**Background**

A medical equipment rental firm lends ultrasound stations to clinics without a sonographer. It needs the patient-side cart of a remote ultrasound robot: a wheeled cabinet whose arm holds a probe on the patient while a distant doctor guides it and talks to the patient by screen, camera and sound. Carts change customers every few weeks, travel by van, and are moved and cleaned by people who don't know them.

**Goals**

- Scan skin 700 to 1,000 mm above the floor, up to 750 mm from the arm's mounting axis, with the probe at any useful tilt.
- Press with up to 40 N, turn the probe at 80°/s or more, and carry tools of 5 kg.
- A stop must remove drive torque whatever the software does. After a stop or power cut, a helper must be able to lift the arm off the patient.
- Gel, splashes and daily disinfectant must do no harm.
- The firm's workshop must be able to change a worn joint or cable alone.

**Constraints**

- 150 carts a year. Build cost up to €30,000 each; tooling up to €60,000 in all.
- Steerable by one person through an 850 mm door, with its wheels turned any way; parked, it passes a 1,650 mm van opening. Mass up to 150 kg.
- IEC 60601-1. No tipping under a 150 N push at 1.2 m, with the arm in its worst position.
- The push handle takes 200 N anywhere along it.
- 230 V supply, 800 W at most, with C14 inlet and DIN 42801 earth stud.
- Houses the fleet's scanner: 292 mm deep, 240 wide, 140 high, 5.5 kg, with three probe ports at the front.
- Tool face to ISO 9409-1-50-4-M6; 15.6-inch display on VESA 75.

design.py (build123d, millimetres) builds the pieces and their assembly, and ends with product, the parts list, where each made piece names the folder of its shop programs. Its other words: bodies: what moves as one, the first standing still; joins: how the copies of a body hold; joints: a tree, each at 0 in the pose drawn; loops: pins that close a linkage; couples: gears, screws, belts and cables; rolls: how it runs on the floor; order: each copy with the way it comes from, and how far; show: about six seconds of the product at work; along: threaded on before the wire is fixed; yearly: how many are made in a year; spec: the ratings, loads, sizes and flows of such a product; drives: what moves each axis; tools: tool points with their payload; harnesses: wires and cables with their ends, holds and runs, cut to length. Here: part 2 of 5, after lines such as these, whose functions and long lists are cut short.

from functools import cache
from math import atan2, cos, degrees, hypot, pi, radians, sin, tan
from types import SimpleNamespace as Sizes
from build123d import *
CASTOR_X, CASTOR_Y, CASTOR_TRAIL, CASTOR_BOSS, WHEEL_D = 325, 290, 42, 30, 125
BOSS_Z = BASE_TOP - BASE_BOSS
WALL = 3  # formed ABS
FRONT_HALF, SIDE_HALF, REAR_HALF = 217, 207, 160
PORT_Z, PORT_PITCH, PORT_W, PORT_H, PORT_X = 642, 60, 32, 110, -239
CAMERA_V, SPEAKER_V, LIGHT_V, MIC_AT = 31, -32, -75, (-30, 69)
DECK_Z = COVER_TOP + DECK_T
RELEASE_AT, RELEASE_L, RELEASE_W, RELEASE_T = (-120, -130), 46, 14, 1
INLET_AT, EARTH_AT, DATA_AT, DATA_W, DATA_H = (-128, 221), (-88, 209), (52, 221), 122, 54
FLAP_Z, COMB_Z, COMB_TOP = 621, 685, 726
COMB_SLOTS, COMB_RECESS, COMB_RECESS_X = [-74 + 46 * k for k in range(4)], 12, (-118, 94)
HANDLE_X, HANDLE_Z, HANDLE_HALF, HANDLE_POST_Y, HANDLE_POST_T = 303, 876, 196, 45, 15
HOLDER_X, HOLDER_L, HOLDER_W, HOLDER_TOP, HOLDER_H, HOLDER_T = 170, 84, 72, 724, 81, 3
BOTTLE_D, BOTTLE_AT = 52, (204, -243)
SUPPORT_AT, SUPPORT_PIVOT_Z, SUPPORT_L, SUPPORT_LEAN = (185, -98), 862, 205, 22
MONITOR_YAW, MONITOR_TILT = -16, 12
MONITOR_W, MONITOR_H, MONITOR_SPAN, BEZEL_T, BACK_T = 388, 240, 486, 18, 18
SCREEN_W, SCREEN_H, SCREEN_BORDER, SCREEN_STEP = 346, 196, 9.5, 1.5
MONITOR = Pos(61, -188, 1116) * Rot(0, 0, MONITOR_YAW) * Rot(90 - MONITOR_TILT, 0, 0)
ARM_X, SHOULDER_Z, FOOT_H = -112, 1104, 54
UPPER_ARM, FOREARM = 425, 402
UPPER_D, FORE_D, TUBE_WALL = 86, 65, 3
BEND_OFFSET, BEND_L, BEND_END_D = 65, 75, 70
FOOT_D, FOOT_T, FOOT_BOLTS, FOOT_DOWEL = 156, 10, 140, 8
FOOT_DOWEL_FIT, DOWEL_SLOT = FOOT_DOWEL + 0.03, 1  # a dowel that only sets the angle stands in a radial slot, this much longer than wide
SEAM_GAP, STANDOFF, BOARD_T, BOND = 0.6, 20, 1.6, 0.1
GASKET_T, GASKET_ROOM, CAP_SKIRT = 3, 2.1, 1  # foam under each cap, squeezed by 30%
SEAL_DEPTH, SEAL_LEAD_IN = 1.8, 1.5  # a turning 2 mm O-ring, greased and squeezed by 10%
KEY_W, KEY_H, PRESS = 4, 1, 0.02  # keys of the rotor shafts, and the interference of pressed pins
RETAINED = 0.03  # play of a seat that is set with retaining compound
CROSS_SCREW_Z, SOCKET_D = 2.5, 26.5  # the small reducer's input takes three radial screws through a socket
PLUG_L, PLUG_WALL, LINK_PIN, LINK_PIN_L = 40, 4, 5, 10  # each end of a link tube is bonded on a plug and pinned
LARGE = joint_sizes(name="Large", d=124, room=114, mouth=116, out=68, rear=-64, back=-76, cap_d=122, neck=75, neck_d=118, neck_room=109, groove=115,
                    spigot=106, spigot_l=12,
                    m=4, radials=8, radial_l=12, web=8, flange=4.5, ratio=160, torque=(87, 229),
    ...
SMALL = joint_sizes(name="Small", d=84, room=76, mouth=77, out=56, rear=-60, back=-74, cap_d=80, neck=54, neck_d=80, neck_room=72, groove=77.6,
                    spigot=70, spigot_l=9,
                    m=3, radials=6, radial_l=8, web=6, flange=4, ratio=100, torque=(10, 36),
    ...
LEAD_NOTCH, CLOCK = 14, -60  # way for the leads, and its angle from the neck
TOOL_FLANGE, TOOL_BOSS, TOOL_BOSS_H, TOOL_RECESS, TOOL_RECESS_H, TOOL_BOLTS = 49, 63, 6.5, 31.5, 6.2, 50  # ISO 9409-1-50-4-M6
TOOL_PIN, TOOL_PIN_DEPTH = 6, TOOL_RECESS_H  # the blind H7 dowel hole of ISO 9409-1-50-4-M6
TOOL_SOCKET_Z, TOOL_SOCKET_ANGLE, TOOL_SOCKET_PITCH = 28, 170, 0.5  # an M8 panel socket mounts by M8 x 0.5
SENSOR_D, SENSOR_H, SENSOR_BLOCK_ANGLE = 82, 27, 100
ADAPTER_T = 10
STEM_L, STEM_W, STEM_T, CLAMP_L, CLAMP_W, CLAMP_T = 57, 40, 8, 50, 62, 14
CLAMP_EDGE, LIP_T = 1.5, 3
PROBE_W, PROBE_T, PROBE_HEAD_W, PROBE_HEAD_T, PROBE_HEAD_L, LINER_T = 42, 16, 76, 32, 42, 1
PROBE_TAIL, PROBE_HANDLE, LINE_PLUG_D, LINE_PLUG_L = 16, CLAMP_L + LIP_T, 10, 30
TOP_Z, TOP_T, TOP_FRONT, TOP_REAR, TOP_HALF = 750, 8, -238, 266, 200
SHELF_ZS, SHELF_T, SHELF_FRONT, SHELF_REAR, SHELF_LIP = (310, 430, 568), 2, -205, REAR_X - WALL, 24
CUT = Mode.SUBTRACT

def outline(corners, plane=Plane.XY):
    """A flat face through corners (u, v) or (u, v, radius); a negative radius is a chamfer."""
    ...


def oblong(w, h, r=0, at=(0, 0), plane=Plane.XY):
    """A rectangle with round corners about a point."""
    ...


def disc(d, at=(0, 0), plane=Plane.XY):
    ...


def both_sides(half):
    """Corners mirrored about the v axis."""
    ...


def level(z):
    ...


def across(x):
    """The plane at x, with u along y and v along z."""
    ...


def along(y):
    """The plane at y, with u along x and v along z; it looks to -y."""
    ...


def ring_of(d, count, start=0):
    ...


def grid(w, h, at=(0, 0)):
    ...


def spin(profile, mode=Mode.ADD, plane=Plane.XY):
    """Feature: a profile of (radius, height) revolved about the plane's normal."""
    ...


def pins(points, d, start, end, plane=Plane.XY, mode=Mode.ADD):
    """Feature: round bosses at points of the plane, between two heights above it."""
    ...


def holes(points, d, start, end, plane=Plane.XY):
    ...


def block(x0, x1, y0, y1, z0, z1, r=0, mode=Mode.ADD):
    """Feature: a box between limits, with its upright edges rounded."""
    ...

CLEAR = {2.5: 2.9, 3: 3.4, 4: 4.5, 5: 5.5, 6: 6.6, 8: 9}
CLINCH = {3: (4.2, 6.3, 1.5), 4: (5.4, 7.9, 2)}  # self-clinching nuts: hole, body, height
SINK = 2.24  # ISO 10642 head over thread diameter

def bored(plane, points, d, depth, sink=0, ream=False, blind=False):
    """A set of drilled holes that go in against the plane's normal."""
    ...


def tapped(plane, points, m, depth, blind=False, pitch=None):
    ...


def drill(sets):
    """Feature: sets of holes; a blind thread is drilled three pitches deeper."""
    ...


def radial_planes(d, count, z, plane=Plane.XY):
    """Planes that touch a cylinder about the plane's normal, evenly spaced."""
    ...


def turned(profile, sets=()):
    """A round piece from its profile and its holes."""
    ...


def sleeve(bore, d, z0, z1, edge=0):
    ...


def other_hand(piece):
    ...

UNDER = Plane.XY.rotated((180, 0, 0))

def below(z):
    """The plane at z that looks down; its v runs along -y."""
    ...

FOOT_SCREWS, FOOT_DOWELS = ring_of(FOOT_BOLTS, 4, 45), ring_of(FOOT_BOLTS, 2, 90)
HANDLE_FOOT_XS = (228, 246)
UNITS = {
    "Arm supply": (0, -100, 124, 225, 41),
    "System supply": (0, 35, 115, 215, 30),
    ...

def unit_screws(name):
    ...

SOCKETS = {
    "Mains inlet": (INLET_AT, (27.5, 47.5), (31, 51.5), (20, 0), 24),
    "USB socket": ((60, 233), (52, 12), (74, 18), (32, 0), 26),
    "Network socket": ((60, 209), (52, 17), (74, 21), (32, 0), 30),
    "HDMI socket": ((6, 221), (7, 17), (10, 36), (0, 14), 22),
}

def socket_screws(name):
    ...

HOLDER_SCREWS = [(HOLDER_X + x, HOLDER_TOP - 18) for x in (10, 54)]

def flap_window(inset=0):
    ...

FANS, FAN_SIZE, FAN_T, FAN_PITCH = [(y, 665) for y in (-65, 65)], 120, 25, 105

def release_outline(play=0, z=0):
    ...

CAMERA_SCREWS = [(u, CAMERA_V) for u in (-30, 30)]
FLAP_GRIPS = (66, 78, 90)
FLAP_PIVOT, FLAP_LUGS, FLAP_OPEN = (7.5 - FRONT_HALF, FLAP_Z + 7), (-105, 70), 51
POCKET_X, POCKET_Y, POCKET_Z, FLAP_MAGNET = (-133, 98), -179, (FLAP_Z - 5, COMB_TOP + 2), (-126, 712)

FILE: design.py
def make_flap():
    with BuildPart() as flap:
        extrude(outline(flap_window(1.2), along(3.5 - FRONT_HALF)), 3.5)
        extrude(outline([(-FRONT_HALF, COMB_Z, -1), (-FRONT_HALF, FLAP_Z - 0.5, 7.5), (-SIDE_HALF, FLAP_Z - 0.5), (-SIDE_HALF, COMB_Z)],
                        across(-200)), 400, mode=Mode.INTERSECT)
        extrude([outline([(x - 4, 643), (x - 0.6, 631), (x + 0.6, 631), (x + 4, 643)], along(1 - FRONT_HALF)) for x in FLAP_GRIPS], 1, mode=CUT)
        for x in (FLAP_LUGS[0] + 5.4, FLAP_LUGS[1] - 10.4):
            pins([FLAP_PIVOT], 7, x, x + 5, Plane.YZ)
            block(x, x + 5, 2 - FRONT_HALF, FLAP_PIVOT[0], FLAP_PIVOT[1] - 3.5, FLAP_PIVOT[1] + 3.5)
            holes([FLAP_PIVOT], 3.3, x, x + 5, Plane.YZ)
    return flap.part


def make_cable_comb():
    """Its slotted wall stands back, so that fingers reach in behind the flap's top edge."""
    (x0, x1), back, low, t = COMB_RECESS_X, -SIDE_HALF - 3.5, COMB_Z - 20, 3
    with BuildPart() as comb:
        extrude(outline(flap_window(1.5), along(back)), t)
        block(-200, 200, -300, 0, 0, low, mode=CUT)
        block(x0, x1, back, back + COMB_RECESS, low, COMB_TOP - 2)
        block(x0 + t, x1 - t, back - 20, back + COMB_RECESS - t, low + t, COMB_TOP + 2, 4, CUT)
        extrude([oblong(10, 60, 4.9, (x, COMB_TOP), along(back + COMB_RECESS)) for x in COMB_SLOTS], t, mode=CUT)
        holes([FLAP_MAGNET], 6.2, 0, 2, along(back))
    return comb.part


# ======== Handle, gel holder and monitor

HANDLE_POST = [(208, DECK_Z), (290, DECK_Z, 12), (HANDLE_X + 10, HANDLE_Z), (HANDLE_X - 10, HANDLE_Z), (272, DECK_Z + 22, 20), (220, DECK_Z + 17, 8)]
HANDLE_POST_HOLES = [tapped(below(DECK_Z), [(x, 0) for x in HANDLE_FOOT_XS], 6, 11, True), tapped(level(HANDLE_Z), [(HANDLE_X - 1, 0)], 6, 12, True)]
RAIL_W, RAIL_T, GRIP_SCREWS = 26, 6, [(0, y) for y in (-160, -65, 65, 160)]
RAIL_HOLES = [bored(level(RAIL_T), [(-1, s * HANDLE_POST_Y) for s in (-1, 1)], CLEAR[6], RAIL_T, SINK * 6),
              bored(UNDER, GRIP_SCREWS, CLEAR[5], RAIL_T, SINK * 5)]
GRIP = [(-22, 0, 7), (19, 0, 9), (24, 34, 14), (-12, 34, 16)]
GRIP_ROOM = [(-17, 5, 4), (16.5, 5, 6), (20.5, 31, 11), (-9.5, 31, 13)]


def make_handle_post():
    with BuildPart() as post:
        extrude(outline(HANDLE_POST, along(HANDLE_POST_T / 2)), HANDLE_POST_T)
        drill(HANDLE_POST_HOLES)
    return post.part


def make_handle_rail():
    with BuildPart() as rail:
        block(-RAIL_W / 2, RAIL_W / 2, -HANDLE_HALF, HANDLE_HALF, 0, RAIL_T)
        drill(RAIL_HOLES)
    return rail.part


GRIP_HOLES = [tapped(UNDER, GRIP_SCREWS, 5, 5)]


def make_handle_grip():
    with BuildPart() as grip:
        extrude(outline(GRIP, along(HANDLE_HALF)), 2 * HANDLE_HALF)
        extrude(outline(GRIP_ROOM, along(HANDLE_HALF)), 2 * HANDLE_HALF, mode=CUT)
        drill(GRIP_HOLES)
    return grip.part


def make_near_handle_cap():
    with BuildPart() as plug:
        extrude(outline(GRIP, along(0)), 4)
        fillet(plug.faces().sort_by(Axis.Y)[0].edges(), 2)
        extrude(disc(25.6, (3, 18), along(0)), -12)
        extrude(disc(20, (3, 18), along(0)), -12, mode=CUT)
    return plug.part


def make_far_handle_cap():
    return other_hand(make_near_handle_cap())


HOLDER_BACK, HOLDER_FLOOR, HOLDER_SLOT_X, HOLDER_SLOT_W, HOLDER_SLOT_H, HOLDER_TAB = 28, 54, 221, 20, 55, (24, 40, 45)  # tab: length, height, drop
HOLDER_HOLES = [bored(Plane((0, -SIDE_HALF, 0), (-1, 0, 0), (0, 1, 0)), [(-x, z) for x, z in HOLDER_SCREWS], CLINCH[4][0], HOLDER_T)]


def make_gel_holder():
    t, back, front, top, floor = HOLDER_T, -SIDE_HALF, -SIDE_HALF - HOLDER_W, HOLDER_TOP, HOLDER_TOP - HOLDER_H
    with BuildPart() as holder:
        extrude(outline([(back, top - HOLDER_BACK), (back, top, 2 * t), (front, top, 2 * t), (front, floor, 2 * t), (front + HOLDER_FLOOR, floor),
                         (front + HOLDER_FLOOR, floor + t),
                         (front + t, floor + t, t), (front + t, top - t, t), (back - t, top - t, t), (back - t, top - HOLDER_BACK)],
                        across(HOLDER_X)), HOLDER_L)
        extrude(oblong(2 * HOLDER_TAB[0], HOLDER_TAB[1], 5, (HOLDER_X + HOLDER_L, top - HOLDER_TAB[2]), along(front + t)), t)
        holes([BOTTLE_AT], BOTTLE_D + 2, top - t, top)
        extrude(oblong(HOLDER_SLOT_W, 2 * HOLDER_SLOT_H, 9.5, (HOLDER_SLOT_X, top), along(BOTTLE_AT[1])), HOLDER_W, mode=CUT)
        drill(HOLDER_HOLES)
    return holder.part


DISPLAY_W, DISPLAY_H, DISPLAY_LIP, BACK_FLOOR, MONITOR_EDGE = 360, 212, 5, 4, 4
MONITOR_SCREWS, VESA = grid(MONITOR_W - 60, MONITOR_H - 13), grid(75, 75)  # VESA 75
DISPLAY_LEAD = (-65, -45)
BEZEL_HOLES = [bored(below(-BEZEL_T), MONITOR_SCREWS, 2.8, 9, blind=True)]
BACK_HOLES = [bored(level(-BEZEL_T), MONITOR_SCREWS, 3.8, BACK_T), bored(below(-BEZEL_T - BACK_T), VESA, CLEAR[4], BACK_FLOOR)]


def bezel_outline():
    w, h = MONITOR_W / 2, MONITOR_H / 2
    return outline(both_sides([(w, -h, 14), (w, -84, 8), (MONITOR_SPAN / 2, -66, 18), (MONITOR_SPAN / 2, 66, 18), (w, 84, 8), (w, h, 14)]))


def grip_openings():
    near, far = MONITOR_W / 2 + 1, MONITOR_SPAN / 2 - 17
    return [outline([(s * near, -66, 6), (s * far, -55, 7), (s * far, 55, 7), (s * near, 66, 6)]) for s in (-1, 1)]


def display_pocket(z=0):
    return oblong(DISPLAY_W + 0.6, DISPLAY_H + 0.6, 6, plane=level(z))


def screen_window(border=0):
    return oblong(SCREEN_W + 2 * border, SCREEN_H + 2 * border, 5.5)


def make_monitor_bezel():
    with BuildPart() as bezel:
        extrude(bezel_outline(), -BEZEL_T)
        extrude(grip_openings(), -BEZEL_T, mode=CUT)
        fillet(bezel.faces().sort_by(Axis.Z)[-1].edges(), MONITOR_EDGE)
        extrude(screen_window(), -BEZEL_T, mode=CUT)
        extrude(screen_window(SCREEN_BORDER), -SCREEN_STEP, mode=CUT)
        extrude(display_pocket(-DISPLAY_LIP), -BEZEL_T, mode=CUT)
        drill(BEZEL_HOLES)
    return bezel.part


def make_monitor_back():
    with BuildPart() as back:
        extrude(oblong(MONITOR_W, MONITOR_H, 14, plane=level(-BEZEL_T)), -BACK_T)
        extrude(display_pocket(-BEZEL_T), BACK_FLOOR - BACK_T, mode=CUT)
        holes([DISPLAY_LEAD], 22, -BEZEL_T - BACK_T, -BEZEL_T)
        drill(BACK_HOLES)
    return back.part


# ======== Arm: made pieces. A joint's pieces share its frame: z toward the output, x along the neck.

def neck_holes(j, plane=Plane.XY):
    """Countersunk screws round a neck whose face is the plane."""
    return [bored(p, [(0, 0)], CLEAR[j.m], (j.groove - j.spigot) / 2 + 1, SINK * j.m)
            for p in radial_planes(j.groove, j.radials, -j.spigot_l / 2, plane)]


def spigot_holes(j, z, depth, blind):
    return [tapped(p, [(0, 0)], j.m, depth, blind) for p in radial_planes(j.spigot, j.radials, z)]


def neck_plane(j):
    return Plane((j.neck, 0, 0), x_dir=(0, 0, 1), z_dir=(1, 0, 0))


def housing_skin(j, stock=0):
    with BuildPart() as skin:
        pins([(0, 0)], j.d, j.rear - stock, j.out - SEAM_GAP + stock, Plane.XY.rotated((0, 0, 180)))
        pins([(0, 0)], j.neck_d, -j.neck, stock, neck_plane(j))
        fillet([e for e in skin.edges() if e.geom_type not in (GeomType.CIRCLE, GeomType.LINE)], 0.9 if j is LARGE else 2.5)
    return skin.part


def housing_room(j, stock=0):
    """What the core leaves hollow: barrel and neck, less the web that carries the reducer."""
    with BuildPart() as room:
        spin([(0, -j.neck), (j.neck_room / 2, -j.neck), (j.neck_room / 2, -j.spigot_l - 0.8), (j.spigot / 2 - stock, -j.spigot_l - 0.8),
              (j.spigot / 2 - stock, 20), (0, 20)], plane=neck_plane(j))
        holes([(0, 0)], j.d - 2, j.web_back - 2, j.out + 5)
        spin([(0, j.rear - 20), (j.room / 2 - stock / 2, j.rear - 20), (j.room / 2 - stock / 2, j.rear + 3), (j.room / 2, j.rear + 4),
              (j.room / 2, j.web_back - stock, 1.25 * stock),
              (j.gear_body / 2 - stock, j.web_back - stock), (j.gear_body / 2 - stock, j.seat + stock),
              (j.mouth / 2 - stock, j.seat + stock, 1.25 * stock),
              (j.mouth / 2 - stock, j.out + 20), (0, j.out + 20)], plane=Plane.XY.rotated((0, 0, 180)))
    return room.part


def housing_holes(j):
    return [bored(level(j.seat), ring_of(j.gear_bolts, j.bolts), CLEAR[j.m], j.web), *neck_holes(j, neck_plane(j))]


def neck_cuts(j, plane):
    """Feature: the step for the seam band and the lead-in of a neck."""
    spin(sleeve(j.groove, j.neck_d + 4, -j.spigot_l, 1), CUT, plane)
    spin([(0, 0), (j.spigot / 2 + 0.5, 0), (j.spigot / 2 - 0.5, -1), (0, -1)], CUT, plane)


def housing(j):
    with BuildPart() as part:
        add(housing_skin(j))
        add(housing_room(j), mode=CUT)
        holes([(0, 0)], j.mouth, j.rear, j.rear + 4)  # seat of the cap
        for d, z, lead in ((j.mouth, j.out - SEAM_GAP, SEAL_LEAD_IN), (j.gear_body, j.seat, 0.5)):
            spin([(0, z), (d / 2 + 0.5, z), (d / 2 - 0.5, z - 2 * lead), (0, z - 2 * lead)], CUT)
        neck_cuts(j, neck_plane(j))
        drill(housing_holes(j))
    return part.part


def carrier_profile(j):
    wall, rim, front, bore = max(j.stator, j.gear_body) / 2 + 2, j.carrier_d / 2, j.web_back, (j.stator + 0.05) / 2
    pilot, clear, step = (j.gear_body + 0.05) / 2, j.stator / 2 - 1, j.stack_top + j.winding + 2
    return [(bore, j.carrier_end, -0.3), (rim, j.carrier_end, -0.5), (rim, j.carrier_end + 6), (wall, j.carrier_end + 6),
            (wall, front - j.carrier_flange),
            (rim, front - j.carrier_flange), (rim, front, -1), (pilot, front, -0.5), (pilot, step), (clear, step), (clear, j.stack_top),
            (bore, j.stack_top)]


def plate_screws(j):
    return ring_of(j.posts, 3, 30)


def posts(j):
    return ring_of(j.posts, 3, 60)


def brake_screws(j):
    return ring_of(j.brake_bolts, 3, 90)


def carrier_holes(j):
    return [tapped(level(j.web_back), ring_of(j.gear_bolts, j.bolts, -CLOCK), j.m, 8, j.carrier_flange > 8),
            tapped(Plane((0, 0, j.carrier_end), (1, 0, 0), (0, 0, -1)), [(x, -y) for x, y in plate_screws(j)], 3, 6)]


def carrier(j):
    with BuildPart() as part:
        spin(carrier_profile(j))
        block(j.stator / 2 - 5, j.carrier_d, -LEAD_NOTCH / 2, LEAD_NOTCH / 2, j.carrier_end - 1, j.carrier_end + 6, mode=CUT)
        drill(carrier_holes(j))
    return part.part


def end_plate_profile(j):
    """The reducer locates the rotor shaft endwise; the bearing's outer ring floats in this seat."""
    seat, spigot, floor = (j.bearing[1] + 0.03) / 2, j.stator / 2, j.bearing_top - j.bearing[2] - 0.4
    return [(seat - 1.5, j.plate_end, -0.3), (j.carrier_d / 2, j.plate_end, -0.5), (j.carrier_d / 2, j.carrier_end, -0.5), (spigot, j.carrier_end),
            (spigot, j.bearing_top, -0.3),
            (seat, j.bearing_top, -0.5), (seat, floor), (seat - 1.5, floor)]


def end_plate_holes(j):
    return [bored(level(j.carrier_end), plate_screws(j), CLEAR[3], 8), tapped(level(j.carrier_end), posts(j), 3, 8),
            tapped(level(j.bearing_top), brake_screws(j), 3, 9)]


def end_plate(j):
    with BuildPart() as part:
        spin(end_plate_profile(j))
        block(j.stator / 2 + 1, j.carrier_d, -LEAD_NOTCH / 2, LEAD_NOTCH / 2, j.plate_end - 1, j.bearing_top, 4.5, CUT)
        drill(end_plate_holes(j))
    return part.part


def shaft_profile(j, stock=0):
    """Hollow rotor shaft with a socket for the reducer's input. The rotor is bonded against one side of its collar; against the other stand
    the bearing on its ground m5 seat, the brake's hub and the bonded steel hub of the code ring."""
    rotor, hub, ring = ((d - RETAINED) / 2 for d in (j.rotor_bore, j.hub, j.ring_seat))
    seat, bore, socket, way = j.journal / 2 + stock, (j.inner_bearing[1] + 0.03) / 2, j.gear_shaft / 2 + 0.01, j.tube / 2 + 1
    shoulder, start = j.bearing[0] / 2 + 1.25, j.bearing_top - j.bearing[2]
    if j is LARGE:
        mouth = [(rotor, j.input + 3, -0.5), (socket, j.input + 3, -0.5)]
    else:
        mouth = [(rotor, j.input - 0.5, -0.3), (SOCKET_D / 2, j.input - 0.5), (SOCKET_D / 2, j.input + 5.5, -0.3), (socket, j.input + 5.5, -0.5)]
    return [(bore, j.shaft_end, -0.3), (ring, j.shaft_end, -0.3), (ring, j.hub_end), (hub, j.hub_end + 0.8), (hub, start), (seat, start + 0.8),
            (seat, j.bearing_top), (shoulder, j.bearing_top), (shoulder, j.bearing_top + 1), (rotor + 2, j.bearing_top + 1),
            (rotor + 2, j.stack_end - 2), (rotor, j.stack_end - 2), *mouth, (socket, j.input), (way, j.input), (way, j.input - 4),
            (bore, j.input - 4)]


def shaft_holes(j):
    if j is LARGE:
        return [bored(level(j.input), ring_of(j.in_bolts, 6), 3.2, 4)]
    return [bored(p, [(0, 0)], 3.2, 4) for p in radial_planes(SOCKET_D, 3, j.input + CROSS_SCREW_Z)]


def shaft_screws(j):
    return seats_under(level(j.input - 4), ring_of(j.in_bolts, 6)) if j is LARGE else mouths(shaft_holes(j))


def rotor_shaft(j):
    """The slot in its end takes the keys of brake hub and encoder ring."""
    with BuildPart() as shaft:
        spin(shaft_profile(j))
        with BuildSketch(Plane.YZ), Locations((0, j.shaft_end)):
            SlotCenterToCenter(2 * (j.key_end - j.shaft_end), KEY_W, rotation=90)
        extrude(amount=-j.hub, mode=CUT)
        drill(shaft_holes(j))
    return shaft.part


def flange_well(j):
    return j.out_bolts / 2 + j.m + 0.5


def flange_profile(j):
    """Output flange: its spigot enters the next neck with 0.04 of play; its skirt centres it on the reducer's output, and carries the seal."""
    z, skirt, root, well, pilot = j.out, j.mouth / 2 - 0.3, j.mouth / 2 - SEAL_DEPTH, flange_well(j), j.gear_body / 2 + 0.02
    return [(j.tube / 2, z + 1.5), (j.gear_shaft / 2 + 1.5, z + 1.5), (j.gear_shaft / 2 + 1.5, z), (pilot, z), (pilot, z - 6, -0.5),
            (skirt, z - 6, -0.3), (skirt, z - 4.7), (root, z - 4.7), (root, z - 2), (skirt, z - 2), (skirt, z),
            (j.spigot / 2 - 0.02, z), (j.spigot / 2 - 0.02, z + j.spigot_l, -0.8), (well, z + j.spigot_l, -1), (well, z + j.flange),
            (j.tube / 2, z + j.flange, -0.4)]


def output_screws(j):
    """Class 12.9, tightened to 4.5 kN (M4) and 2.5 kN (M3): at a friction of 0.15 the flanges hold 416 and 66 N m, more than their brakes."""
    return [at for k, at in enumerate(ring_of(j.out_bolts, j.out_places)) if j is LARGE or k % 3]


def flange_holes(j):
    through = j is LARGE
    depth = j.spigot / 2 - flange_well(j) + 0.5 if through else j.radial_l - 2.5
    return [bored(level(j.out + j.flange), output_screws(j), CLEAR[j.m], j.flange), *spigot_holes(j, j.out + j.spigot_l / 2, depth, not through)]


def wire_tube_profile(j):
    """The output encoder is set on its end with retaining compound, up to the step."""
    r, seat, top, end = (j.tube - 0.04) / 2, (j.tube_seat - RETAINED) / 2, j.out + j.flange, j.code_face + 1
    return [(j.tube_bore / 2, end, -0.4), (seat, end, -0.2), (seat, j.inner_top), (r, j.inner_top), (r, top), (r + 2, top), (r + 2, top + 1.5, -0.3),
            (j.tube_bore / 2, top + 1.5, -1)]


def cap(j):
    with BuildPart() as part:
        lip, top, edge, groove = j.mouth / 2 - 0.25, j.back + 3.2, j.rear - SEAM_GAP, j.rear - GASKET_ROOM
        spin([(0, j.back + 1.5), (0.3 * j.d, j.back + 1.5), (0.3 * j.d + 3.5, j.back), (j.cap_d / 2, j.back, 7), (j.d / 2, edge),
              (j.d / 2 - CAP_SKIRT, edge), (j.d / 2 - CAP_SKIRT, groove), (lip, groove), (lip, j.rear + 2.5, -0.4), (lip - 1.3, j.rear + 2.5),
              (lip - 1.3, top, 4), (0, top)])
        pins(posts(j), 9, top - 0.2, j.boss)
        holes(posts(j), CLEAR[3], j.back, j.boss)
        holes(posts(j), 6, j.back - 1, j.boss - 3)
    return part.part


def cap_gasket(j):
    return turned(sleeve(j.mouth, j.d - 2 * CAP_SKIRT - 0.2, 0, GASKET_T))


def band_profile(j, d):
    return sleeve(j.band_bore, d, -j.spigot_l, 0)


def board_outline(j):
    """Driver board, seen from the cap; the notch lets the wires down to the neck. Its plugs are J1 for the bus in the wire tube, J2 for the bus
    in the neck, J3 for the motor, J4 for the brake, J5 for the wrist's fused branch (large) or the tool (small), and J6 for the thermistor."""
    return disc(j.board_d) - disc(j.board_hole) - oblong(40, 16, 2, (j.brake_d / 2 + 19.5, 0))


def driver_board(j):
    with BuildPart() as board:
        extrude(board_outline(j), BOARD_T, dir=(0, 0, 1))
        holes(posts(j), 3.2, 0, BOARD_T)
    return board.part


ANCHOR_R, ANCHOR_TURN, ANCHOR_BARS, ANCHOR_TIE = 4.5, -120, (8.5, 17), 8.2


def make_tie_anchor():
    """Slips over a standoff above a driver board, with x outward; wires are tied to the two bars of its wing"""
    (low, high), wing = ANCHOR_BARS, Plane(Rot(0, 0, ANCHOR_TURN) * along(-ANCHOR_R).location)
    with BuildPart() as anchor:
        pins([(0, 0)], 2 * ANCHOR_R, 0, STANDOFF - 0.2)
        extrude(oblong(ANCHOR_TIE + 5, high - low + 3, 1, ((ANCHOR_TIE + 5) / 2, (low + high) / 2), wing), -2.2)
        extrude(oblong(5.5, high - low - 3, 1, (ANCHOR_TIE, (low + high) / 2), wing), -2.2, mode=CUT)
        extrude(outline(ring_of(6.6, 6, 30)), STANDOFF, mode=CUT)
        block(2.2, 10, -10, 10, 0, STANDOFF, mode=CUT)
    return anchor.part


def collar_profile(j):
    """End of a link: the spigot goes into a neck, the plug into the tube."""
    spigot, mouth, rim = j.spigot / 2 - 0.02, j.spigot / 2 - 2 * j.m, j.link / 2 + 1.25
    plug, bore, end = (j.plug - BOND) / 2, j.plug / 2 - PLUG_WALL, j.collar_l + PLUG_L
    return [(mouth, -j.spigot_l, -0.5), (spigot, -j.spigot_l, -0.8), (spigot, 0), (j.neck_d / 2, 0, -0.5), (j.neck_d / 2, j.collar_t, j.m),
            (rim, 0.45 * j.collar_t + 0.55 * j.collar_l, 2 * j.m), (rim, j.collar_l), (plug, j.collar_l), (plug, end, -1), (bore, end, -1),
            (bore, mouth - bore), (mouth, 0)]


def pin_hole(j, d, z, fit, plane=Plane.XY):
    """For the cross pin that clocks a bonded joint and backs it up, on the arm's far side"""
    face = Plane(plane.location * Rot(0, 0, j.pin_angle) * Pos(d / 2, 0, z) * Rot(0, 90, 0))
    return bored(face, [(0, 0)], LINK_PIN + fit, PLUG_WALL + 1, ream=True)


def collar_holes(j):
    return [*spigot_holes(j, -j.spigot_l / 2, 2 * j.m + 0.5, False), pin_hole(j, j.plug, j.collar_l + PLUG_L / 2, -PRESS)]


LINK_ENDS = {"Large": (LARGE.collar_l, UPPER_ARM - 2 * LARGE.neck - LARGE.collar_l), "Small": (SMALL.collar_l, FOREARM - SMALL.neck - BEND_L)}


def link_profile(j):
    """Drawn tube, bored true at both ends."""
    (low, high), seat, bore, depth = LINK_ENDS[j.name], j.plug / 2, j.link / 2 - TUBE_WALL, PLUG_L + 1
    return [(seat, low, -0.4), (j.link / 2, low), (j.link / 2, high), (seat, high, -0.4), (seat, high - depth), (bore, high - depth - 1),
            (bore, low + depth + 1), (seat, low + depth)]


def link_holes(j):
    low, high = LINK_ENDS[j.name]
    return [pin_hole(j, j.link, z, PRESS) for z in (low + PLUG_L / 2, high - PLUG_L / 2)]


@cache
def make_large_housing():
    return housing(LARGE)


def make_small_housing():
    return housing(SMALL)


def make_large_stator_carrier():
    return carrier(LARGE)


def make_small_stator_carrier():
    return carrier(SMALL)


def make_large_end_plate():
    return end_plate(LARGE)


def make_small_end_plate():
    return end_plate(SMALL)


def make_large_rotor_shaft():
    return rotor_shaft(LARGE)


def make_small_rotor_shaft():
    return rotor_shaft(SMALL)


def make_large_output_flange():
    return turned(flange_profile(LARGE), flange_holes(LARGE))


def make_small_output_flange():
    return turned(flange_profile(SMALL), flange_holes(SMALL))


def make_large_wire_tube():
    return turned(wire_tube_profile(LARGE))


def make_small_wire_tube():
    return turned(wire_tube_profile(SMALL))


def make_large_cap():
    return cap(LARGE)


def make_small_cap():
    return cap(SMALL)


def make_large_cap_gasket():
    return cap_gasket(LARGE)


def make_small_cap_gasket():
    return cap_gasket(SMALL)


def make_large_seam_band():
    return turned(band_profile(LARGE, LARGE.neck_d))


def make_small_seam_band():
    return turned(band_profile(SMALL, SMALL.neck_d))


def make_tool_seam_band():
    return turned(band_profile(SMALL, SMALL.d))


def make_large_driver_board():
    return driver_board(LARGE)


def make_small_driver_board():
    return driver_board(SMALL)


def make_upper_arm_collar():
    return turned(collar_profile(LARGE), collar_holes(LARGE))


def make_forearm_collar():
    return turned(collar_profile(SMALL), collar_holes(SMALL))


def make_upper_arm_tube():
    return turned(link_profile(LARGE), link_holes(LARGE))


def make_forearm_tube():
    return turned(link_profile(SMALL), link_holes(SMALL))


BEND_END = Plane((BEND_L, 0, -BEND_OFFSET), x_dir=(0, 0, 1), z_dir=(1, 0, 0))


@cache
def bend_body(wall):
    """The elbow's quarter bend, from behind its neck to the forearm; with a wall, the room in it."""
    sections, steps, big, small, top = [], 8, LARGE.neck_d / 2, BEND_END_D / 2, -LARGE.spigot_l
    for k in range(steps + 1):
        a = radians(90 * k / steps)
        outer = Vector(BEND_L - (BEND_L + big) * cos(a), 0, top - (BEND_OFFSET + top + small) * sin(a))
        inner = Vector(BEND_L - (BEND_L - big) * cos(a), 0, top - (BEND_OFFSET + top - small) * sin(a))
        way, middle, radius = (inner - outer).normalized(), (inner + outer) / 2, (inner - outer).length / 2 - wall
        rim = [middle + way * u + Vector(0, v, 0) for u, v in ring_of(2 * radius, 24, 90)]
        sections.append(Face(Wire([Edge.make_spline(rim[:13], [-way, way]), Edge.make_spline(rim[12:] + rim[:1], [way, -way])])))
    with BuildPart() as body:
        loft(sections)
    return body.part


BEND_WALL, BEND_BORE, BEND_ROOT = 5.5, 51, 8
BEND_PLUG = [(BEND_BORE / 2, 0), ((SMALL.plug - BOND) / 2, 0), ((SMALL.plug - BOND) / 2, PLUG_L, -1), (BEND_BORE / 2, PLUG_L)]
BEND_HOLES = [*neck_holes(LARGE), pin_hole(SMALL, SMALL.plug, PLUG_L / 2, -PRESS, BEND_END)]


def bend_room():
    """It narrows at the root of the forearm's plug."""
    r = BEND_BORE / 2
    with BuildPart() as room:
        add(bend_body(BEND_WALL))
        spin([(r, -BEND_ROOT, 3), (2 * r, -BEND_ROOT), (2 * r, 1), (r, 1)], CUT, BEND_END)
    return room.part


def make_elbow_bend():
    with BuildPart() as bend:
        add(bend_body(0))
        add(bend_room(), mode=CUT)
        spin([(LARGE.spigot / 2, -LARGE.spigot_l), (LARGE.groove / 2, -LARGE.spigot_l), (LARGE.groove / 2, 0), (LARGE.spigot / 2, 0, -0.5)])
        spin(BEND_PLUG, plane=BEND_END)
        drill(BEND_HOLES)
    return bend.part

ARM_FOOT = [(LARGE.spigot / 2, -FOOT_H, -0.5), (FOOT_D / 2, -FOOT_H, -0.5), (FOOT_D / 2, FOOT_T - FOOT_H, -0.5),
            (LARGE.neck_d / 2, FOOT_T - FOOT_H, 3),
            (LARGE.neck_d / 2, -LARGE.spigot_l), (LARGE.groove / 2, -LARGE.spigot_l), (LARGE.groove / 2, 0), (LARGE.spigot / 2, 0, -0.5)]
ARM_FOOT_HOLES = [bored(level(FOOT_T - FOOT_H), FOOT_SCREWS, CLEAR[8], FOOT_T),
                  bored(level(FOOT_T - FOOT_H), FOOT_DOWELS[:1], FOOT_DOWEL_FIT, FOOT_T, ream=True), *neck_holes(LARGE)]


def dowel_slot(at, width, z):
    """A slot that points at the piece's axis."""
    with BuildSketch(level(z)) as slot, Locations(at):
        SlotCenterToCenter(DOWEL_SLOT, width, rotation=degrees(atan2(at[1], at[0])))
    return slot.sketch


def make_arm_foot():
    with BuildPart() as foot:
        spin(ARM_FOOT)
        drill(ARM_FOOT_HOLES)
        extrude(dowel_slot(FOOT_DOWELS[1], FOOT_DOWEL_FIT, -FOOT_H), FOOT_T, mode=CUT)
    return foot.part


# ======== Tool: z runs toward the probe

TOOL_ROOM = TOOL_FLANGE - 13
TOOL_RING = [(SMALL.spigot / 2, 0, -0.5), (SMALL.groove / 2, 0), (SMALL.groove / 2, SMALL.spigot_l), (SMALL.d / 2, SMALL.spigot_l),
             (SMALL.d / 2, TOOL_FLANGE - TOOL_BOSS_H, -2),
             (TOOL_BOSS / 2, TOOL_FLANGE - TOOL_BOSS_H), (TOOL_BOSS / 2, TOOL_FLANGE, -1), (TOOL_RECESS / 2, TOOL_FLANGE, -1),
             (TOOL_RECESS / 2, TOOL_FLANGE - TOOL_RECESS_H),
             (8, TOOL_FLANGE - TOOL_RECESS_H), (8, TOOL_ROOM, -1), (SMALL.spigot / 2, TOOL_ROOM)]
TOOL_SCREWS, TOOL_DOWEL = ring_of(TOOL_BOLTS, 4, 45), [(TOOL_BOLTS / 2, 0)]
TOOL_SOCKET = Plane(Rot(0, 0, TOOL_SOCKET_ANGLE) * Pos(SMALL.d / 2, 0, TOOL_SOCKET_Z) * Rot(0, 90, 0))
TOOL_RING_HOLES = [tapped(level(TOOL_FLANGE), TOOL_SCREWS, 6, 13),
                   bored(level(TOOL_FLANGE), TOOL_DOWEL, TOOL_PIN, TOOL_PIN_DEPTH, ream=True, blind=True),
                   tapped(TOOL_SOCKET, [(0, 0)], 8, 8, pitch=TOOL_SOCKET_PITCH),
                   *neck_holes(SMALL, Plane.XY.rotated((180, 0, 0)))]


def make_tool_ring():
    return turned(TOOL_RING, TOOL_RING_HOLES)


GLAND_D, GLAND_H = LINE_PLUG_D + 3.2, 2.6  # an O-ring round the probe's plug keeps gel out of sensor and wrist
ADAPTER = [(GLAND_D / 2, 0, -0.3), (SENSOR_D / 2, 0, -0.5), (SENSOR_D / 2, ADAPTER_T, -3), (LINE_PLUG_D / 2 + 0.2, ADAPTER_T, -0.5),
           (LINE_PLUG_D / 2 + 0.2, GLAND_H), (GLAND_D / 2, GLAND_H)]
ADAPTER_SCREWS = grid(60, 22)
STEM_SCREWS = [(STEM_T / 2 - CLAMP_T, y) for y in (-13, 13)]
ADAPTER_HOLES = [bored(level(ADAPTER_T), ADAPTER_SCREWS, CLEAR[4], ADAPTER_T, SINK * 4),
                 bored(Plane.XY.rotated((180, 0, 0)), STEM_SCREWS, CLEAR[4], ADAPTER_T, SINK * 4)]
CLAMP_SCREWS = grid(CLAMP_W - 10, CLAMP_L - 18, (0, STEM_L + CLAMP_L / 2))
CLAMP_GAP, CLAMP_POCKET = 0.5, PROBE_T / 2 + 0.85 * LINER_T  # the halves stay apart, so the screws squeeze the liners
STEM_HOLES = [tapped(Plane.XY.rotated((180, 0, 0)), STEM_SCREWS, 4, 12, True), tapped(across(-CLAMP_GAP), CLAMP_SCREWS, 3, 8, True),
              tapped(Plane((-CLAMP_T, 0, PROBE_TAIL - 3), (0, 1, 0), (-1, 0, 0)), [(0, 0)], 4, STEM_T)]
JAW_HOLES = [bored(across(CLAMP_T), CLAMP_SCREWS, CLEAR[3], CLAMP_T, SINK * 3)]
STEM_OUTLINE = both_sides([(STEM_W / 2, 0), (STEM_W / 2, STEM_L, 5), (CLAMP_W / 2, STEM_L, 2), (CLAMP_W / 2, STEM_L + CLAMP_L, 2)])


def make_holder_adapter():
    return turned(ADAPTER, ADAPTER_HOLES)


def make_holder_stem():
    with BuildPart() as stem:
        extrude(outline(STEM_OUTLINE, across(-CLAMP_T)), CLAMP_T - CLAMP_GAP)
        fillet(stem.faces().sort_by(Axis.X)[0].edges(), CLAMP_EDGE)
        block(STEM_T - CLAMP_T, 0, -CLAMP_W, CLAMP_W, -1, STEM_L, mode=CUT)
        extrude(oblong(PROBE_W + 0.4, CLAMP_L + 24, 4, (0, STEM_L + CLAMP_L / 2), across(0)), -CLAMP_POCKET, mode=CUT)
        drill(STEM_HOLES)
    return stem.part


def make_clamp_jaw():
    """With its screws slackened by a turn, the probe pulls down off its plug."""
    with BuildPart() as jaw:
        extrude(oblong(CLAMP_W, CLAMP_L, 2, (0, STEM_L + CLAMP_L / 2), across(CLAMP_GAP)), CLAMP_T - CLAMP_GAP)
        fillet(jaw.faces().sort_by(Axis.X)[-1].edges(), CLAMP_EDGE)
        block(0, CLAMP_POCKET, -PROBE_W / 2 - 0.2, PROBE_W / 2 + 0.2, 0, STEM_L + CLAMP_L + 1, mode=CUT)
        drill(JAW_HOLES)
    return jaw.part


def make_clamp_liner():
    with BuildPart() as liner:
        extrude(oblong(CLAMP_L - 2, PROBE_W - 10, 2), LINER_T)
    return liner.part


def make_clamp_lip():
    """A pair closes the clamp's lower end round the probe."""
    with BuildPart() as lip:
        extrude(outline([(0.1, -CLAMP_W / 2), (CLAMP_T, -CLAMP_W / 2, CLAMP_EDGE), (CLAMP_T, CLAMP_W / 2, CLAMP_EDGE), (0.1, CLAMP_W / 2)]), LIP_T)
        extrude(probe_section(0), LIP_T, mode=CUT)
    return lip.part


def probe_section(z):
    return oblong(PROBE_T, PROBE_W, 5, plane=level(z))


# ======== Bought parts

HEADS = {3: (5.5, 5.7, 2.5), 4: (7, 7.6, 3), 5: (8.5, 9.5, 4), 6: (10, 10.5, 5), 8: (13, 14, 6)}  # socket head, button head, key


def hexagon(flats, z0, z1, mode=Mode.ADD):
    """Feature: a hexagon on the z axis."""
    extrude(outline(ring_of(flats / cos(radians(30)), 6), level(z0)), z1 - z0, mode=mode)


@cache
def make_screw(designation):
    """ISO 4762 socket, ISO 7380 button, ISO 10642 countersunk or pan-head tapping screw."""
    standard, size = designation.split()
    m, length = map(float, size.lstrip("M").split("x"))
    if standard == "TAPPING":
        return tapping_screw(m, length)
    socket, button, key = HEADS[m]
    head = {"ISO4762": [(m / 2, 0), (socket / 2, 0), (socket / 2, m, -0.1 * m), (0, m)],
            "ISO7380": [(m / 2, 0), (button / 2, 0), (button / 2, 0.1 * m), (0.3 * button, 0.55 * m), (0, 0.55 * m)],
            "ISO10642": [(m / 2, (1 - SINK) * m / 2), (SINK * m / 2, 0), (0, 0)]}[standard]
    with BuildPart() as screw:
        spin([(0, -length), (m / 2, -length, -0.1 * m), *head])
        hexagon(key if standard == "ISO4762" else 0.8 * key, head[-1][1] - 0.45 * m, head[-1][1], CUT)
    return screw.part


def tapping_screw(d, length):
    with BuildPart() as screw:
        spin([(0, -length), (0.1 * d, -length), (d / 2, 0.8 * d - length), (d / 2, 0), (0.95 * d, 0), (0.95 * d, 0.8 * d, 0.4 * d), (0, 0.8 * d)])
        for w, h in ((d, 0.2 * d), (0.2 * d, d)):
            extrude(oblong(w, h, plane=level(0.4 * d)), d, mode=CUT)
    return screw.part


def make_set_screw():
    with BuildPart() as screw:
        spin([(0, -8), (2, -8, -0.7), (2, 0, -0.4), (0, 0)])
        hexagon(2, -2.5, 0, CUT)
    return screw.part


def make_ring(bore, d, z0, z1, edge=0):
    """Rotors, washers, spacers, inserts, pins and disc magnets."""
    return turned(sleeve(bore, d, z0, z1, edge))


def make_bearing_ring(size, top, outer):
    bore, d, width = size
    wall, low = 0.15 * (d - bore), top - width
    seat, land, race, play = (d / 2, d / 2 - wall, d / 2 - wall + 0.4, 0.05) if outer else (bore / 2, bore / 2 + wall, d / 2 - wall + 0.35, 0)
    return turned([(seat, low, -0.2), (land, low), (land, low + 0.8 - play), (race, low + 0.8 - play), (race, top - 0.8 + play),
                   (land, top - 0.8 + play), (land, top), (seat, top, -0.2)])


def make_standoff():
    with BuildPart() as post:
        hexagon(5.5, 0, STANDOFF)
        pins([(0, 0)], 3, -6, 0)
        holes([(0, 0)], 3, STANDOFF - 7, STANDOFF)
    return post.part


def make_clinch_nut(m):
    shank, d, height = CLINCH[m]
    return turned([(m / 2, -0.9), (shank / 2, -0.9), (shank / 2, 0), (d / 2, 0), (d / 2, height), (m / 2, height)])


def make_cable_bush(d):
    """Snaps into the top plate from below."""
    r = d / 2
    return turned([(r - 1.5, -2, 1.2), (r + 2.5, -2, 1), (r + 2.5, 0), (r - 0.1, 0), (r - 0.1, TOP_T + 0.3), (r + 0.5, TOP_T + 0.3),
                   (r - 0.3, TOP_T + 3), (r - 1.5, TOP_T + 3, 0.8)])


def make_board_bush(j):
    """Snaps into a driver board from the cap's side, and keeps the wires off its edge."""
    r = j.board_hole / 2
    return turned([(r - 1, -1, 0.4), (r - 0.2, -1), (r + 0.35, -0.1), (r - 0.05, -0.1), (r - 0.05, BOARD_T), (r + 0.8, BOARD_T),
                   (r + 0.8, BOARD_T + 1.2, 0.5), (r - 1, BOARD_T + 1.2, 1)])


def make_o_ring(bore):
    with BuildPart() as seal:
        Torus(bore / 2 + 1, 1)
    return seal.part


def make_reducer_case(j):
    """Hollow strain wave unit: flexspline, case and outer race of the crossed roller bearing."""
    body, inside, race, top = j.gear_body / 2, j.gear_shaft / 2 + 0.45, j.out_bolts / 2 + 0.45, j.seat + j.gear_t
    return turned([(inside, j.seat - j.gear_depth), (body, j.seat - j.gear_depth, -0.8), (body, j.seat), (j.gear_d / 2, j.seat),
                   (j.gear_d / 2, top), (race, top), (race, j.seat + 2), (inside, j.seat + 2)],
                  [bored(level(top), ring_of(j.gear_bolts, j.bolts), j.m + 0.5, j.gear_t)])


def output_threads(j):
    return [tapped(level(j.out), output_screws(j), j.m, j.out_thread)]


def input_threads(j):
    if j is LARGE:
        return [tapped(below(j.input), ring_of(j.in_bolts, 6), 3, 6)]
    return [tapped(p, [(0, 0)], 3, 3.3) for p in radial_planes(j.gear_shaft, 3, j.input + CROSS_SCREW_Z)]


def make_reducer_output(j):
    inside, race, rim, step = j.gear_shaft / 2 + 0.45, j.out_bolts / 2, j.gear_body / 2, j.seat + j.gear_t + 0.5
    return turned([(inside, j.seat + 2.3, -0.3), (race, j.seat + 2.3, -0.3), (race, step), (rim, step), (rim, j.out, -0.5), (inside, j.out, -0.3)],
                  output_threads(j))


def make_wave_generator(j):
    return turned(sleeve(j.gear_bore, j.gear_shaft, j.input, j.out + 1, 0.4), input_threads(j))


def make_stator(j):
    bore, coil_in, coil_out = j.stator_bore / 2, j.stator_bore / 2 + 1.3, j.stator / 2 - j.rim
    low, high = j.stack_end - j.winding, j.stack_top + j.winding
    return turned([(bore, j.stack_end), (coil_in, j.stack_end), (coil_in, low, -1), (coil_out, low, -1), (coil_out, j.stack_end),
                   (j.stator / 2, j.stack_end), (j.stator / 2, j.stack_top),
                   (coil_out, j.stack_top), (coil_out, high, -1), (coil_in, high, -1), (coil_in, j.stack_top), (bore, j.stack_top)])


def make_rotor(j):
    return make_ring(j.rotor_bore, j.stator_bore - 1.2, j.stack_end - 2, j.stack_top + 2, 0.4)


def make_brake_body(j):
    inside, room = j.hub / 2 + 2.3, j.brake_bolts / 2 - 2.5
    return turned([(inside, j.brake_end), (j.brake_d / 2, j.brake_end, -0.5), (j.brake_d / 2, j.plate_end), (inside, j.plate_end),
                   (inside, j.plate_end - 1.5), (room, j.plate_end - 1.5),
                   (room, j.plate_end - 4), (inside, j.plate_end - 4)], [bored(level(j.plate_end), brake_screws(j), CLEAR[3], j.brake_h)])


def keyed(j, profile, z0, z1):
    """A ring with a key in its bore, for the slot of the rotor shaft."""
    with BuildPart() as ring:
        spin(profile)
        block(-j.hub / 2 - 0.5, KEY_H - j.hub / 2, 0.02 - KEY_W / 2, KEY_W / 2 - 0.02, z0, z1)
    return ring.part


def make_brake_disc(j):
    hub, rim, z, top = j.hub / 2, j.brake_bolts / 2 - 3, j.plate_end, j.bearing_top - j.bearing[2]
    return keyed(j, [(hub, j.hub_end), (hub + 2, j.hub_end), (hub + 2, z - 3.8), (rim, z - 3.8), (rim, z - 1.7), (hub + 2, z - 1.7), (hub + 2, top),
                     (hub, top, -0.2)], j.hub_end, j.key_end)


def make_output_encoder(j):
    """Code disc on a hub, which carries the tube bearing against a shoulder."""
    hub, rim, z, shoulder = (j.inner_bearing[0] + 0.012) / 2, j.output_code.outer, j.code_face, j.inner_top - j.inner_bearing[2]
    return turned([(j.tube_seat / 2, z, -0.5), (rim, z), (rim, z + 2), (hub + 0.9, z + 2), (hub + 0.9, shoulder), (hub, shoulder),
                   (hub, j.inner_top, -0.3), (j.tube_seat / 2, j.inner_top)])


def make_motor_encoder(j):
    """Its steel hub grows with the shaft when warm. It is keyed, and set with a retaining compound of 7 MPa that a puller still parts:
    5 kN on the large seat and 4 kN on the small one hold it and the brake's hub endwise."""
    bore, inner, rim, z = j.ring_seat / 2, j.motor_code.inner, j.motor_code.outer, j.code_face
    hub, back = j.hub / 2 + 1.5, j.brake_end - 1.5
    return keyed(j, [(bore, j.shaft_end), (inner, j.shaft_end), (inner, z), (rim, z), (rim, z + 2), (inner + 1.2, z + 2), (inner + 1.2, back),
                     (hub, back), (hub, j.hub_end), (bore, j.hub_end, -0.2)], j.shaft_end, j.hub_end)


SENSOR_THREADS = [tapped(level(SENSOR_H), ADAPTER_SCREWS, 4, 8)]
SENSOR_BLOCK = Plane(Rot(0, 0, SENSOR_BLOCK_ANGLE) * Pos(SENSOR_D / 2, 0, SENSOR_H / 2) * Rot(0, 90, 0))


def make_force_sensor():
    """Its spigot centres it on the tool flange, and the dowel sets its angle."""
    with BuildPart() as sensor:
        r = SENSOR_D / 2
        spin([(6, -3), (TOOL_RECESS / 2 - 0.02, -3, -0.5), (TOOL_RECESS / 2 - 0.02, 0), (r, 0, -1.5), (r, SENSOR_H, -0.8), (6, SENSOR_H)])
        extrude(oblong(19, 22, 2, plane=SENSOR_BLOCK.offset(-4)), 12)
        holes(TOOL_SCREWS, CLEAR[6], 0, 8)
        holes(TOOL_SCREWS, 11, 8, SENSOR_H)
        extrude(dowel_slot(TOOL_DOWEL[0], TOOL_PIN + 0.02, 0), 6, mode=CUT)
        drill(SENSOR_THREADS)
    return sensor.part


def make_tool_socket():
    return turned([(0, -9), (4, -9), (4, 0), (5, 0), (5, 1.5), (4, 1.5), (4, 5), (0, 5)])


def make_sensor_plug():
    with BuildPart() as plug:
        spin([(0, 1.5), (5.5, 1.5), (5.5, 13, 3), (0, 13)])
        spin([(0, 0), (4.4, 0), (4.4, 9), (2.6, 17), (0, 17)], plane=Plane((0, 0, 8), z_dir=(1, 0, 0)))
        holes([(0, 0)], 8, 1.5, 5.5)
    return plug.part


def make_line_plug():
    """Snap-in M8 coupling, moulded on the probe line."""
    r = LINE_PLUG_D / 2
    return turned([(0, PROBE_TAIL - LINE_PLUG_L), (r, PROBE_TAIL - LINE_PLUG_L, -1), (r, PROBE_TAIL, -0.8), (3.3, PROBE_TAIL), (3.3, PROBE_TAIL - 7),
                   (0, PROBE_TAIL - 7)])


def make_convex_probe():
    end = STEM_L + PROBE_HANDLE
    with BuildPart() as probe:
        face = Plane((0, 0, end), (0, 1, 0), (1, 0, 0))  # the head's shoulder bears on the clamp
        extrude(outline([(-PROBE_W / 2 - 4, 0, 9), (PROBE_W / 2 + 4, 0, 9), (PROBE_HEAD_W / 2 + 4, 26, 10), (0, PROBE_HEAD_L + 4, 55),
                         (-PROBE_HEAD_W / 2 - 4, 26, 10)], face), PROBE_HEAD_T / 2, both=True)
        fillet([e for f in probe.faces().filter_by(Axis.X) for e in f.edges()], 8)
        extrude(probe_section(STEM_L), PROBE_HANDLE + 8)
        loft([oblong(9, 10, 4, plane=level(PROBE_TAIL)), oblong(11, 26, 5, plane=level(STEM_L - 12)), probe_section(STEM_L)], ruled=True)
        pins([(0, 0)], 6.5, PROBE_TAIL - 6.5, PROBE_TAIL)
    return probe.part


def make_linear_probe():
    """From its cable to its face. Its handle fits the arm's clamp too; the cable then hangs free from the port"""
    tail, head = 14, 28
    with BuildPart() as probe:
        extrude(oblong(22, PROBE_W, 5, plane=level(tail + PROBE_HANDLE)), head)
        fillet(probe.faces().sort_by(Axis.Z)[-1].edges(), 2)
        extrude(probe_section(tail), PROBE_HANDLE)
        loft([oblong(10, 12, 4), probe_section(tail)], ruled=True)
    return probe.part


def make_probe_plug():
    """On the port's face; x runs into the scanner."""
    with BuildPart() as plug:
        extrude(outline([(0, -54), (0, 54), (-42, 50, 12), (-42, -50, 12)], along(14)), 28)
        fillet(plug.edges().filter_by(lambda e: abs(e.center().Y) > 13 and e.center().X < -1), 4)
        spin([(0, 40), (11, 40), (9, 62), (5, 64), (4.5, 80), (0, 80)], plane=Plane((0, 0, 0), z_dir=(-1, 0, 0)))
        extrude(oblong(10, 20, 4.5, (-24, 0), along(-14)), 1.5)
        extrude(oblong(PORT_W - 8, PORT_H - 10, 2, plane=across(0)), 3)
    return plug.part


# Sockets of the units: kind, face (far, near, front or rear), shift along it, rise above its middle
UNIT_SOCKETS = {
    **{name: {"in": ("ferrule", "far", -28, 0), "out": ("ferrule", "far", 28, 0)} for name in UNITS if "supply" in name},
    "Computer": {"in": ("pluggable 5.08 2", "far", 70, 0), "sound": ("pluggable 3.81 4", "front", -65, 0), "camera": ("USB-A", "front", -30, 0),
                 "video": ("HDMI", "near", -45, 0),
                 "network 1": ("RJ45", "near", -22, 0), "usb 1": ("USB-A", "near", 0, 0), "usb 2": ("USB-A", "near", 22, 0),
                 "network 2": ("RJ45", "near", 44, 0),
                 "router": ("RJ45", "near", 66, -14), "controller": ("RJ45", "near", 88, -14), "scanner": ("USB-A", "near", 66, 14),
                 "monitor": ("USB-C", "near", 88, 14), "probe": ("push-pull 4", "far", -20, 14)},
    "Release battery": {"in": ("pluggable 3.81 4", "far", 8, 0)},
    "Arm controller": {"in": ("pluggable 3.81 8", "far", 10, 0), "link": ("RJ45", "near", -5, -10)},
    "Router": {"in": ("pluggable 3.81 2", "far", -15, 0), "link": ("RJ45", "near", -18, 0),
               **{f"aerial {k + 1}": ("SMA", ("near", "far")[k // 2], (24, 6)[k % 2], 0) for k in range(4)}},
    "Shunt regulator": {"in": ("pluggable 5.08 2", "far", 0, 2)},
    "Scanner": {"in": ("Micro-Fit 2x2", "rear", -45, -20), "link": ("USB-B", "rear", -90, -20)}}
MOUTHS = {"ferrule": (24, 9), "pluggable 5.08 2": (12, 9), "pluggable 3.81 2": (9, 7), "pluggable 3.81 4": (17, 7), "pluggable 3.81 8": (32, 7),
          "USB-A": (12.5, 5), "SMA": (6.4, 6.4, 3),
          "USB-B": (8.5, 8), "USB-C": (8.5, 2.6), "HDMI": (14, 4.6), "RJ45": (12, 7.8), "Micro-Fit 2x2": (7, 7), "push-pull 4": (7, 7)}


def unit_socket(name, label):
    """The plane of a socket's mouth, looking out of its unit."""
    shelf, x, length, width, height = UNITS[name]
    kind, face, shift, rise = UNIT_SOCKETS[name][label]
    dx, dy = {"far": (0, 1), "near": (0, -1), "front": (-1, 0), "rear": (1, 0)}[face]
    return Plane((x + dx * length / 2 + abs(dy) * shift, dy * width / 2 + abs(dx) * shift, height / 2 + rise), (abs(dy), abs(dx), 0), (dx, dy, 0))


def make_unit(name):
    """A boxed unit with a mounting flange along each side, in its place on a shelf."""
    shelf, x, length, width, height = UNITS[name]
    with BuildPart() as unit:
        block(x - length / 2, x + length / 2, -width / 2, width / 2, 0, height, 2)
        span = min(length, 240) / 2
        block(x - span, x + span, -width / 2 - 12, width / 2 + 12, 0, 2, 2)
        holes(unit_screws(name), CLEAR[4], 0, 2)
        extrude([oblong(4, width - 30, 0, (x + 9 * k, 0), level(height)) for k in range(-int(length / 22), int(length / 22) + 1)],
                -3, mode=CUT)  # cooling ribs
        for label, (kind, *place) in UNIT_SOCKETS[name].items():
            extrude(oblong(*MOUTHS[kind], plane=unit_socket(name, label)), -1 if kind == "ferrule" else -8, mode=CUT)
        if name == "Scanner":
            ports = [(k * PORT_PITCH, PORT_Z - SHELF_ZS[shelf] - SHELF_T) for k in (-1, 0, 1)]
            extrude([oblong(PORT_W, PORT_H, 4, at, across(PORT_X)) for at in ports], 20)
            extrude([oblong(PORT_W - 8, PORT_H - 10, 2, at, across(PORT_X)) for at in ports], 3, mode=CUT)
    return unit.part


AERIALS, AERIAL_W, AERIAL_L, AERIAL_H = [(175, 365), (175, 505)], 20, 120, 6  # inside each side cover, 30 mm from the frame


def make_aerial():
    with BuildPart() as aerial:
        extrude(oblong(AERIAL_W, AERIAL_L, 3), 1.5)
        extrude(oblong(12, 22, 3), AERIAL_H)
    return aerial.part


TRANSFORMER_D, TRANSFORMER_H = 166, 76


def make_transformer():
    """Toroid with a potted centre."""
    return turned([(4.5, 0), (TRANSFORMER_D / 2, 0, 18), (TRANSFORMER_D / 2, TRANSFORMER_H - 2, 18), (60, TRANSFORMER_H - 2),
                   (60, TRANSFORMER_H), (4.5, TRANSFORMER_H)])


def make_panel_socket(name):
    """In the inlet panel's frame; z runs into the cabinet."""
    at, cut, flange, screws, depth = SOCKETS[name]
    openings = {"Mains inlet": [(22, 15, (0, -14)), (22, 1, (0, 5)), (22, 1, (0, -4))], "USB socket": [(13, 6, (k, 0)) for k in (-16, 16)],
                "Network socket": [(13, 12, (k, 0)) for k in (-16, 16)], "HDMI socket": [(5, 15, (0, 0))]}[name]
    with BuildPart() as socket:
        extrude(oblong(*flange, 3, at), -3)
        extrude(oblong(cut[0] - 0.4, cut[1] - 0.4, 1, at, level(-7)), depth + 7)
        if name == "Mains inlet":
            extrude(outline([(at[0] + u, at[1] + v, 4) for u, v in both_sides([(15, -25), (25.5, 0), (15, 25)])]), -3)
            extrude(oblong(18, 11, 1, (at[0], at[1] + 15)), -10)  # rocker
        if name == "USB socket":  # screw heads between its two ports
            pins([(at[0] + u, at[1]) for u in (-4, 4)], 5, -8, -7)
            holes([(at[0] + u, at[1]) for u in (-4, 4)], 2, -8, -7)
        extrude([oblong(w, h, 0, (at[0] + u, at[1] + v), level(-7)) for w, h, (u, v) in openings], 10, mode=CUT)
        holes(socket_screws(name), CLEAR[3], -3, 0)
    return socket.part


def make_cord_retainer():
    """Wire bail on the mains inlet, in the inlet panel's frame."""
    y, z = INLET_AT[0], INLET_AT[1] - 14
    side = [(17, 0, -3), (17, 0, -24), (5, 0, -37), (5, -10, -37)]
    with BuildPart() as bail:
        with BuildLine() as wire:
            FilletPolyline([(y + u, z + v, w) for u, v, w in both_sides(side)], radius=3)
        sweep(disc(1.6, (y + side[0][0], z), level(side[0][2])), wire.wire())
    return bail.part


def make_earth_stud():
    """DIN 42801 equipotential pin."""
    with BuildPart() as stud:
        spin([(0, -26), (3, -26, 1.5), (3, 12), (0, 12)])
        hexagon(9, -9, 0)
    return stud.part


def make_nut(m, flats, height):
    with BuildPart() as nut:
        hexagon(flats, 0, height)
        holes([(0, 0)], m, 0, height)
    return nut.part


def make_castor_stem():
    return turned([(0, BOSS_Z - 40), (8, BOSS_Z - 40), (8, BOSS_Z - 3), (20, BOSS_Z - 3), (20, BOSS_Z), (6, BOSS_Z), (6, BOSS_Z + 20, -1),
                   (0, BOSS_Z + 20)])


CASTOR_AXLE = Plane((CASTOR_TRAIL, 0, WHEEL_D / 2), (1, 0, 0), (0, -1, 0))


def make_castor_body():
    with BuildPart() as body:
        spin([(0, 34), (23, 34, 14), (23, BOSS_Z - 3.2), (0, BOSS_Z - 3.2)])
        pins([(0, 0)], WHEEL_D - 14, -18.5, 18.5, CASTOR_AXLE)
        for start in (-38.5, 18.5):
            holes([(0, 0)], WHEEL_D + 3, start, start + 20, CASTOR_AXLE)
        extrude(oblong(22, 38, 3, (0, 53), across(-17)), -10, mode=CUT)  # recess in its nose
        holes([(0, 0)], 10.1, -20, 20, CASTOR_AXLE)
        holes([(0, 0)], 16.1, BOSS_Z - 40.2, BOSS_Z)
    return body.part


def make_castor_pedal():
    with BuildPart() as pedal:
        extrude(outline([(20, 20), (76, 8, 2), (77, 18, 3), (54, 30, 8), (40, 48, 4), (51, 66, 3), (22, 76, 5), (16, 50)], CASTOR_AXLE),
                17, both=True)
        holes([(0, 0)], WHEEL_D - 14, -20, 20, CASTOR_AXLE)
    return pedal.part


def make_castor_wheels():
    half = [(5, 18.8), (51, 18.8), (51, 36, 1), (19, 37), (18, 36), (17, 37.5), (0, 39)]
    return turned([(c[0], -c[1], *c[2:]) for c in reversed(half)] + half)


def make_castor_tyre():
    return turned([(51, -8), (WHEEL_D / 2, -8, 4), (WHEEL_D / 2, 8, 4), (51, 8)])


def make_stop_button():
    return turned([(0, -34), (8, -34), (8, 0), (17, 0), (15, 9, 1), (5, 9), (5, 0), (0, 0)])


def make_stop_head():
    return turned([(0, 4), (4.9, 4), (4.9, 13), (15, 13, 1), (15, 33, 6), (0, 34)])


def make_release_key():
    with BuildPart() as key:
        extrude(release_outline(), -RELEASE_T)
    return key.part


def make_fan():
    with BuildPart() as fan:
        extrude(oblong(FAN_SIZE, FAN_SIZE, 6), FAN_T)
        spin(sleeve(42, 115, 0, FAN_T), CUT)
        with Locations((0, 0, FAN_T / 2)), PolarLocations(38, 7):
            Box(36, 26, 1.2, rotation=(40, 0, 0))
        with Locations((0, 0, 1)), PolarLocations(39, 4, 45):
            Box(40, 3.4, 2)
        holes(grid(FAN_PITCH, FAN_PITCH), 3.8, 0, FAN_T)
    return fan.part


def make_camera():
    with BuildPart() as camera:
        extrude(oblong(38, 36, 7, (0, CAMERA_V), level(-20)), 30)
        fillet(camera.faces().sort_by(Axis.Z)[-1].edges(), 2)
        extrude(oblong(70, 44, 4, (0, CAMERA_V), level(-11)), 2)
        spin([(0, 10), (11, 10), (11, 20, -1), (7, 20), (6, 18), (0, 19)], plane=Plane((0, CAMERA_V, 0)))
        holes(CAMERA_SCREWS, 3.2, -11, -9)
    return camera.part


def make_speaker():
    return turned([(0, -4), (22, -0.5), (22, 0), (25, 0), (25, -2), (19.5, -8), (12.5, -8), (12.5, -16), (0, -16)])


def make_light_strip():
    with BuildPart() as strip:
        extrude(oblong(93.6, 5.6, 2.5, plane=level(-WALL)), 6.5)
        extrude(oblong(100, 9, 1, plane=level(-WALL)), -3)
    return strip.part


def make_gel_bottle():
    r = BOTTLE_D / 2
    return turned([(0, 0), (r, 0, 4), (r, 136, 5), (20, 138), (20, 158, 2), (5, 159), (2.5, 177), (0, 177)])


DISPLAY_THREADS = [tapped(below(BACK_FLOOR - BEZEL_T - BACK_T), VESA, 4, 8)]


def make_display():
    with BuildPart() as display:
        extrude(oblong(DISPLAY_W, DISPLAY_H, 6, plane=level(-DISPLAY_LIP)), DISPLAY_LIP + BACK_FLOOR - BEZEL_T - BACK_T)
        drill(DISPLAY_THREADS)
    return display.part


# Monitor support: socket, swivel knuckle, a parallelogram of arm and gas strut, head, pan bracket and tilt plate.
STRUT_PIVOT, SOCKET_H, TILT_BACK = (-24, -14), 26, 58
SUPPORT_THREADS = [tapped(UNDER, ring_of(54, 3, 60), 6, 14)]
SUPPORT_LOW = Vector(*SUPPORT_AT, SUPPORT_PIVOT_Z)
SUPPORT_HIGH = SUPPORT_LOW + Vector(-sin(radians(SUPPORT_LEAN)), 0, cos(radians(SUPPORT_LEAN))) * SUPPORT_L
STRUT_SHIFT = Vector(STRUT_PIVOT[0], 0, STRUT_PIVOT[1])
TILT_AT = (MONITOR * Pos(0, 0, -TILT_BACK)).position
PAN_REACH = (SUPPORT_AT[1] - TILT_AT.Y) / cos(radians(MONITOR_YAW))
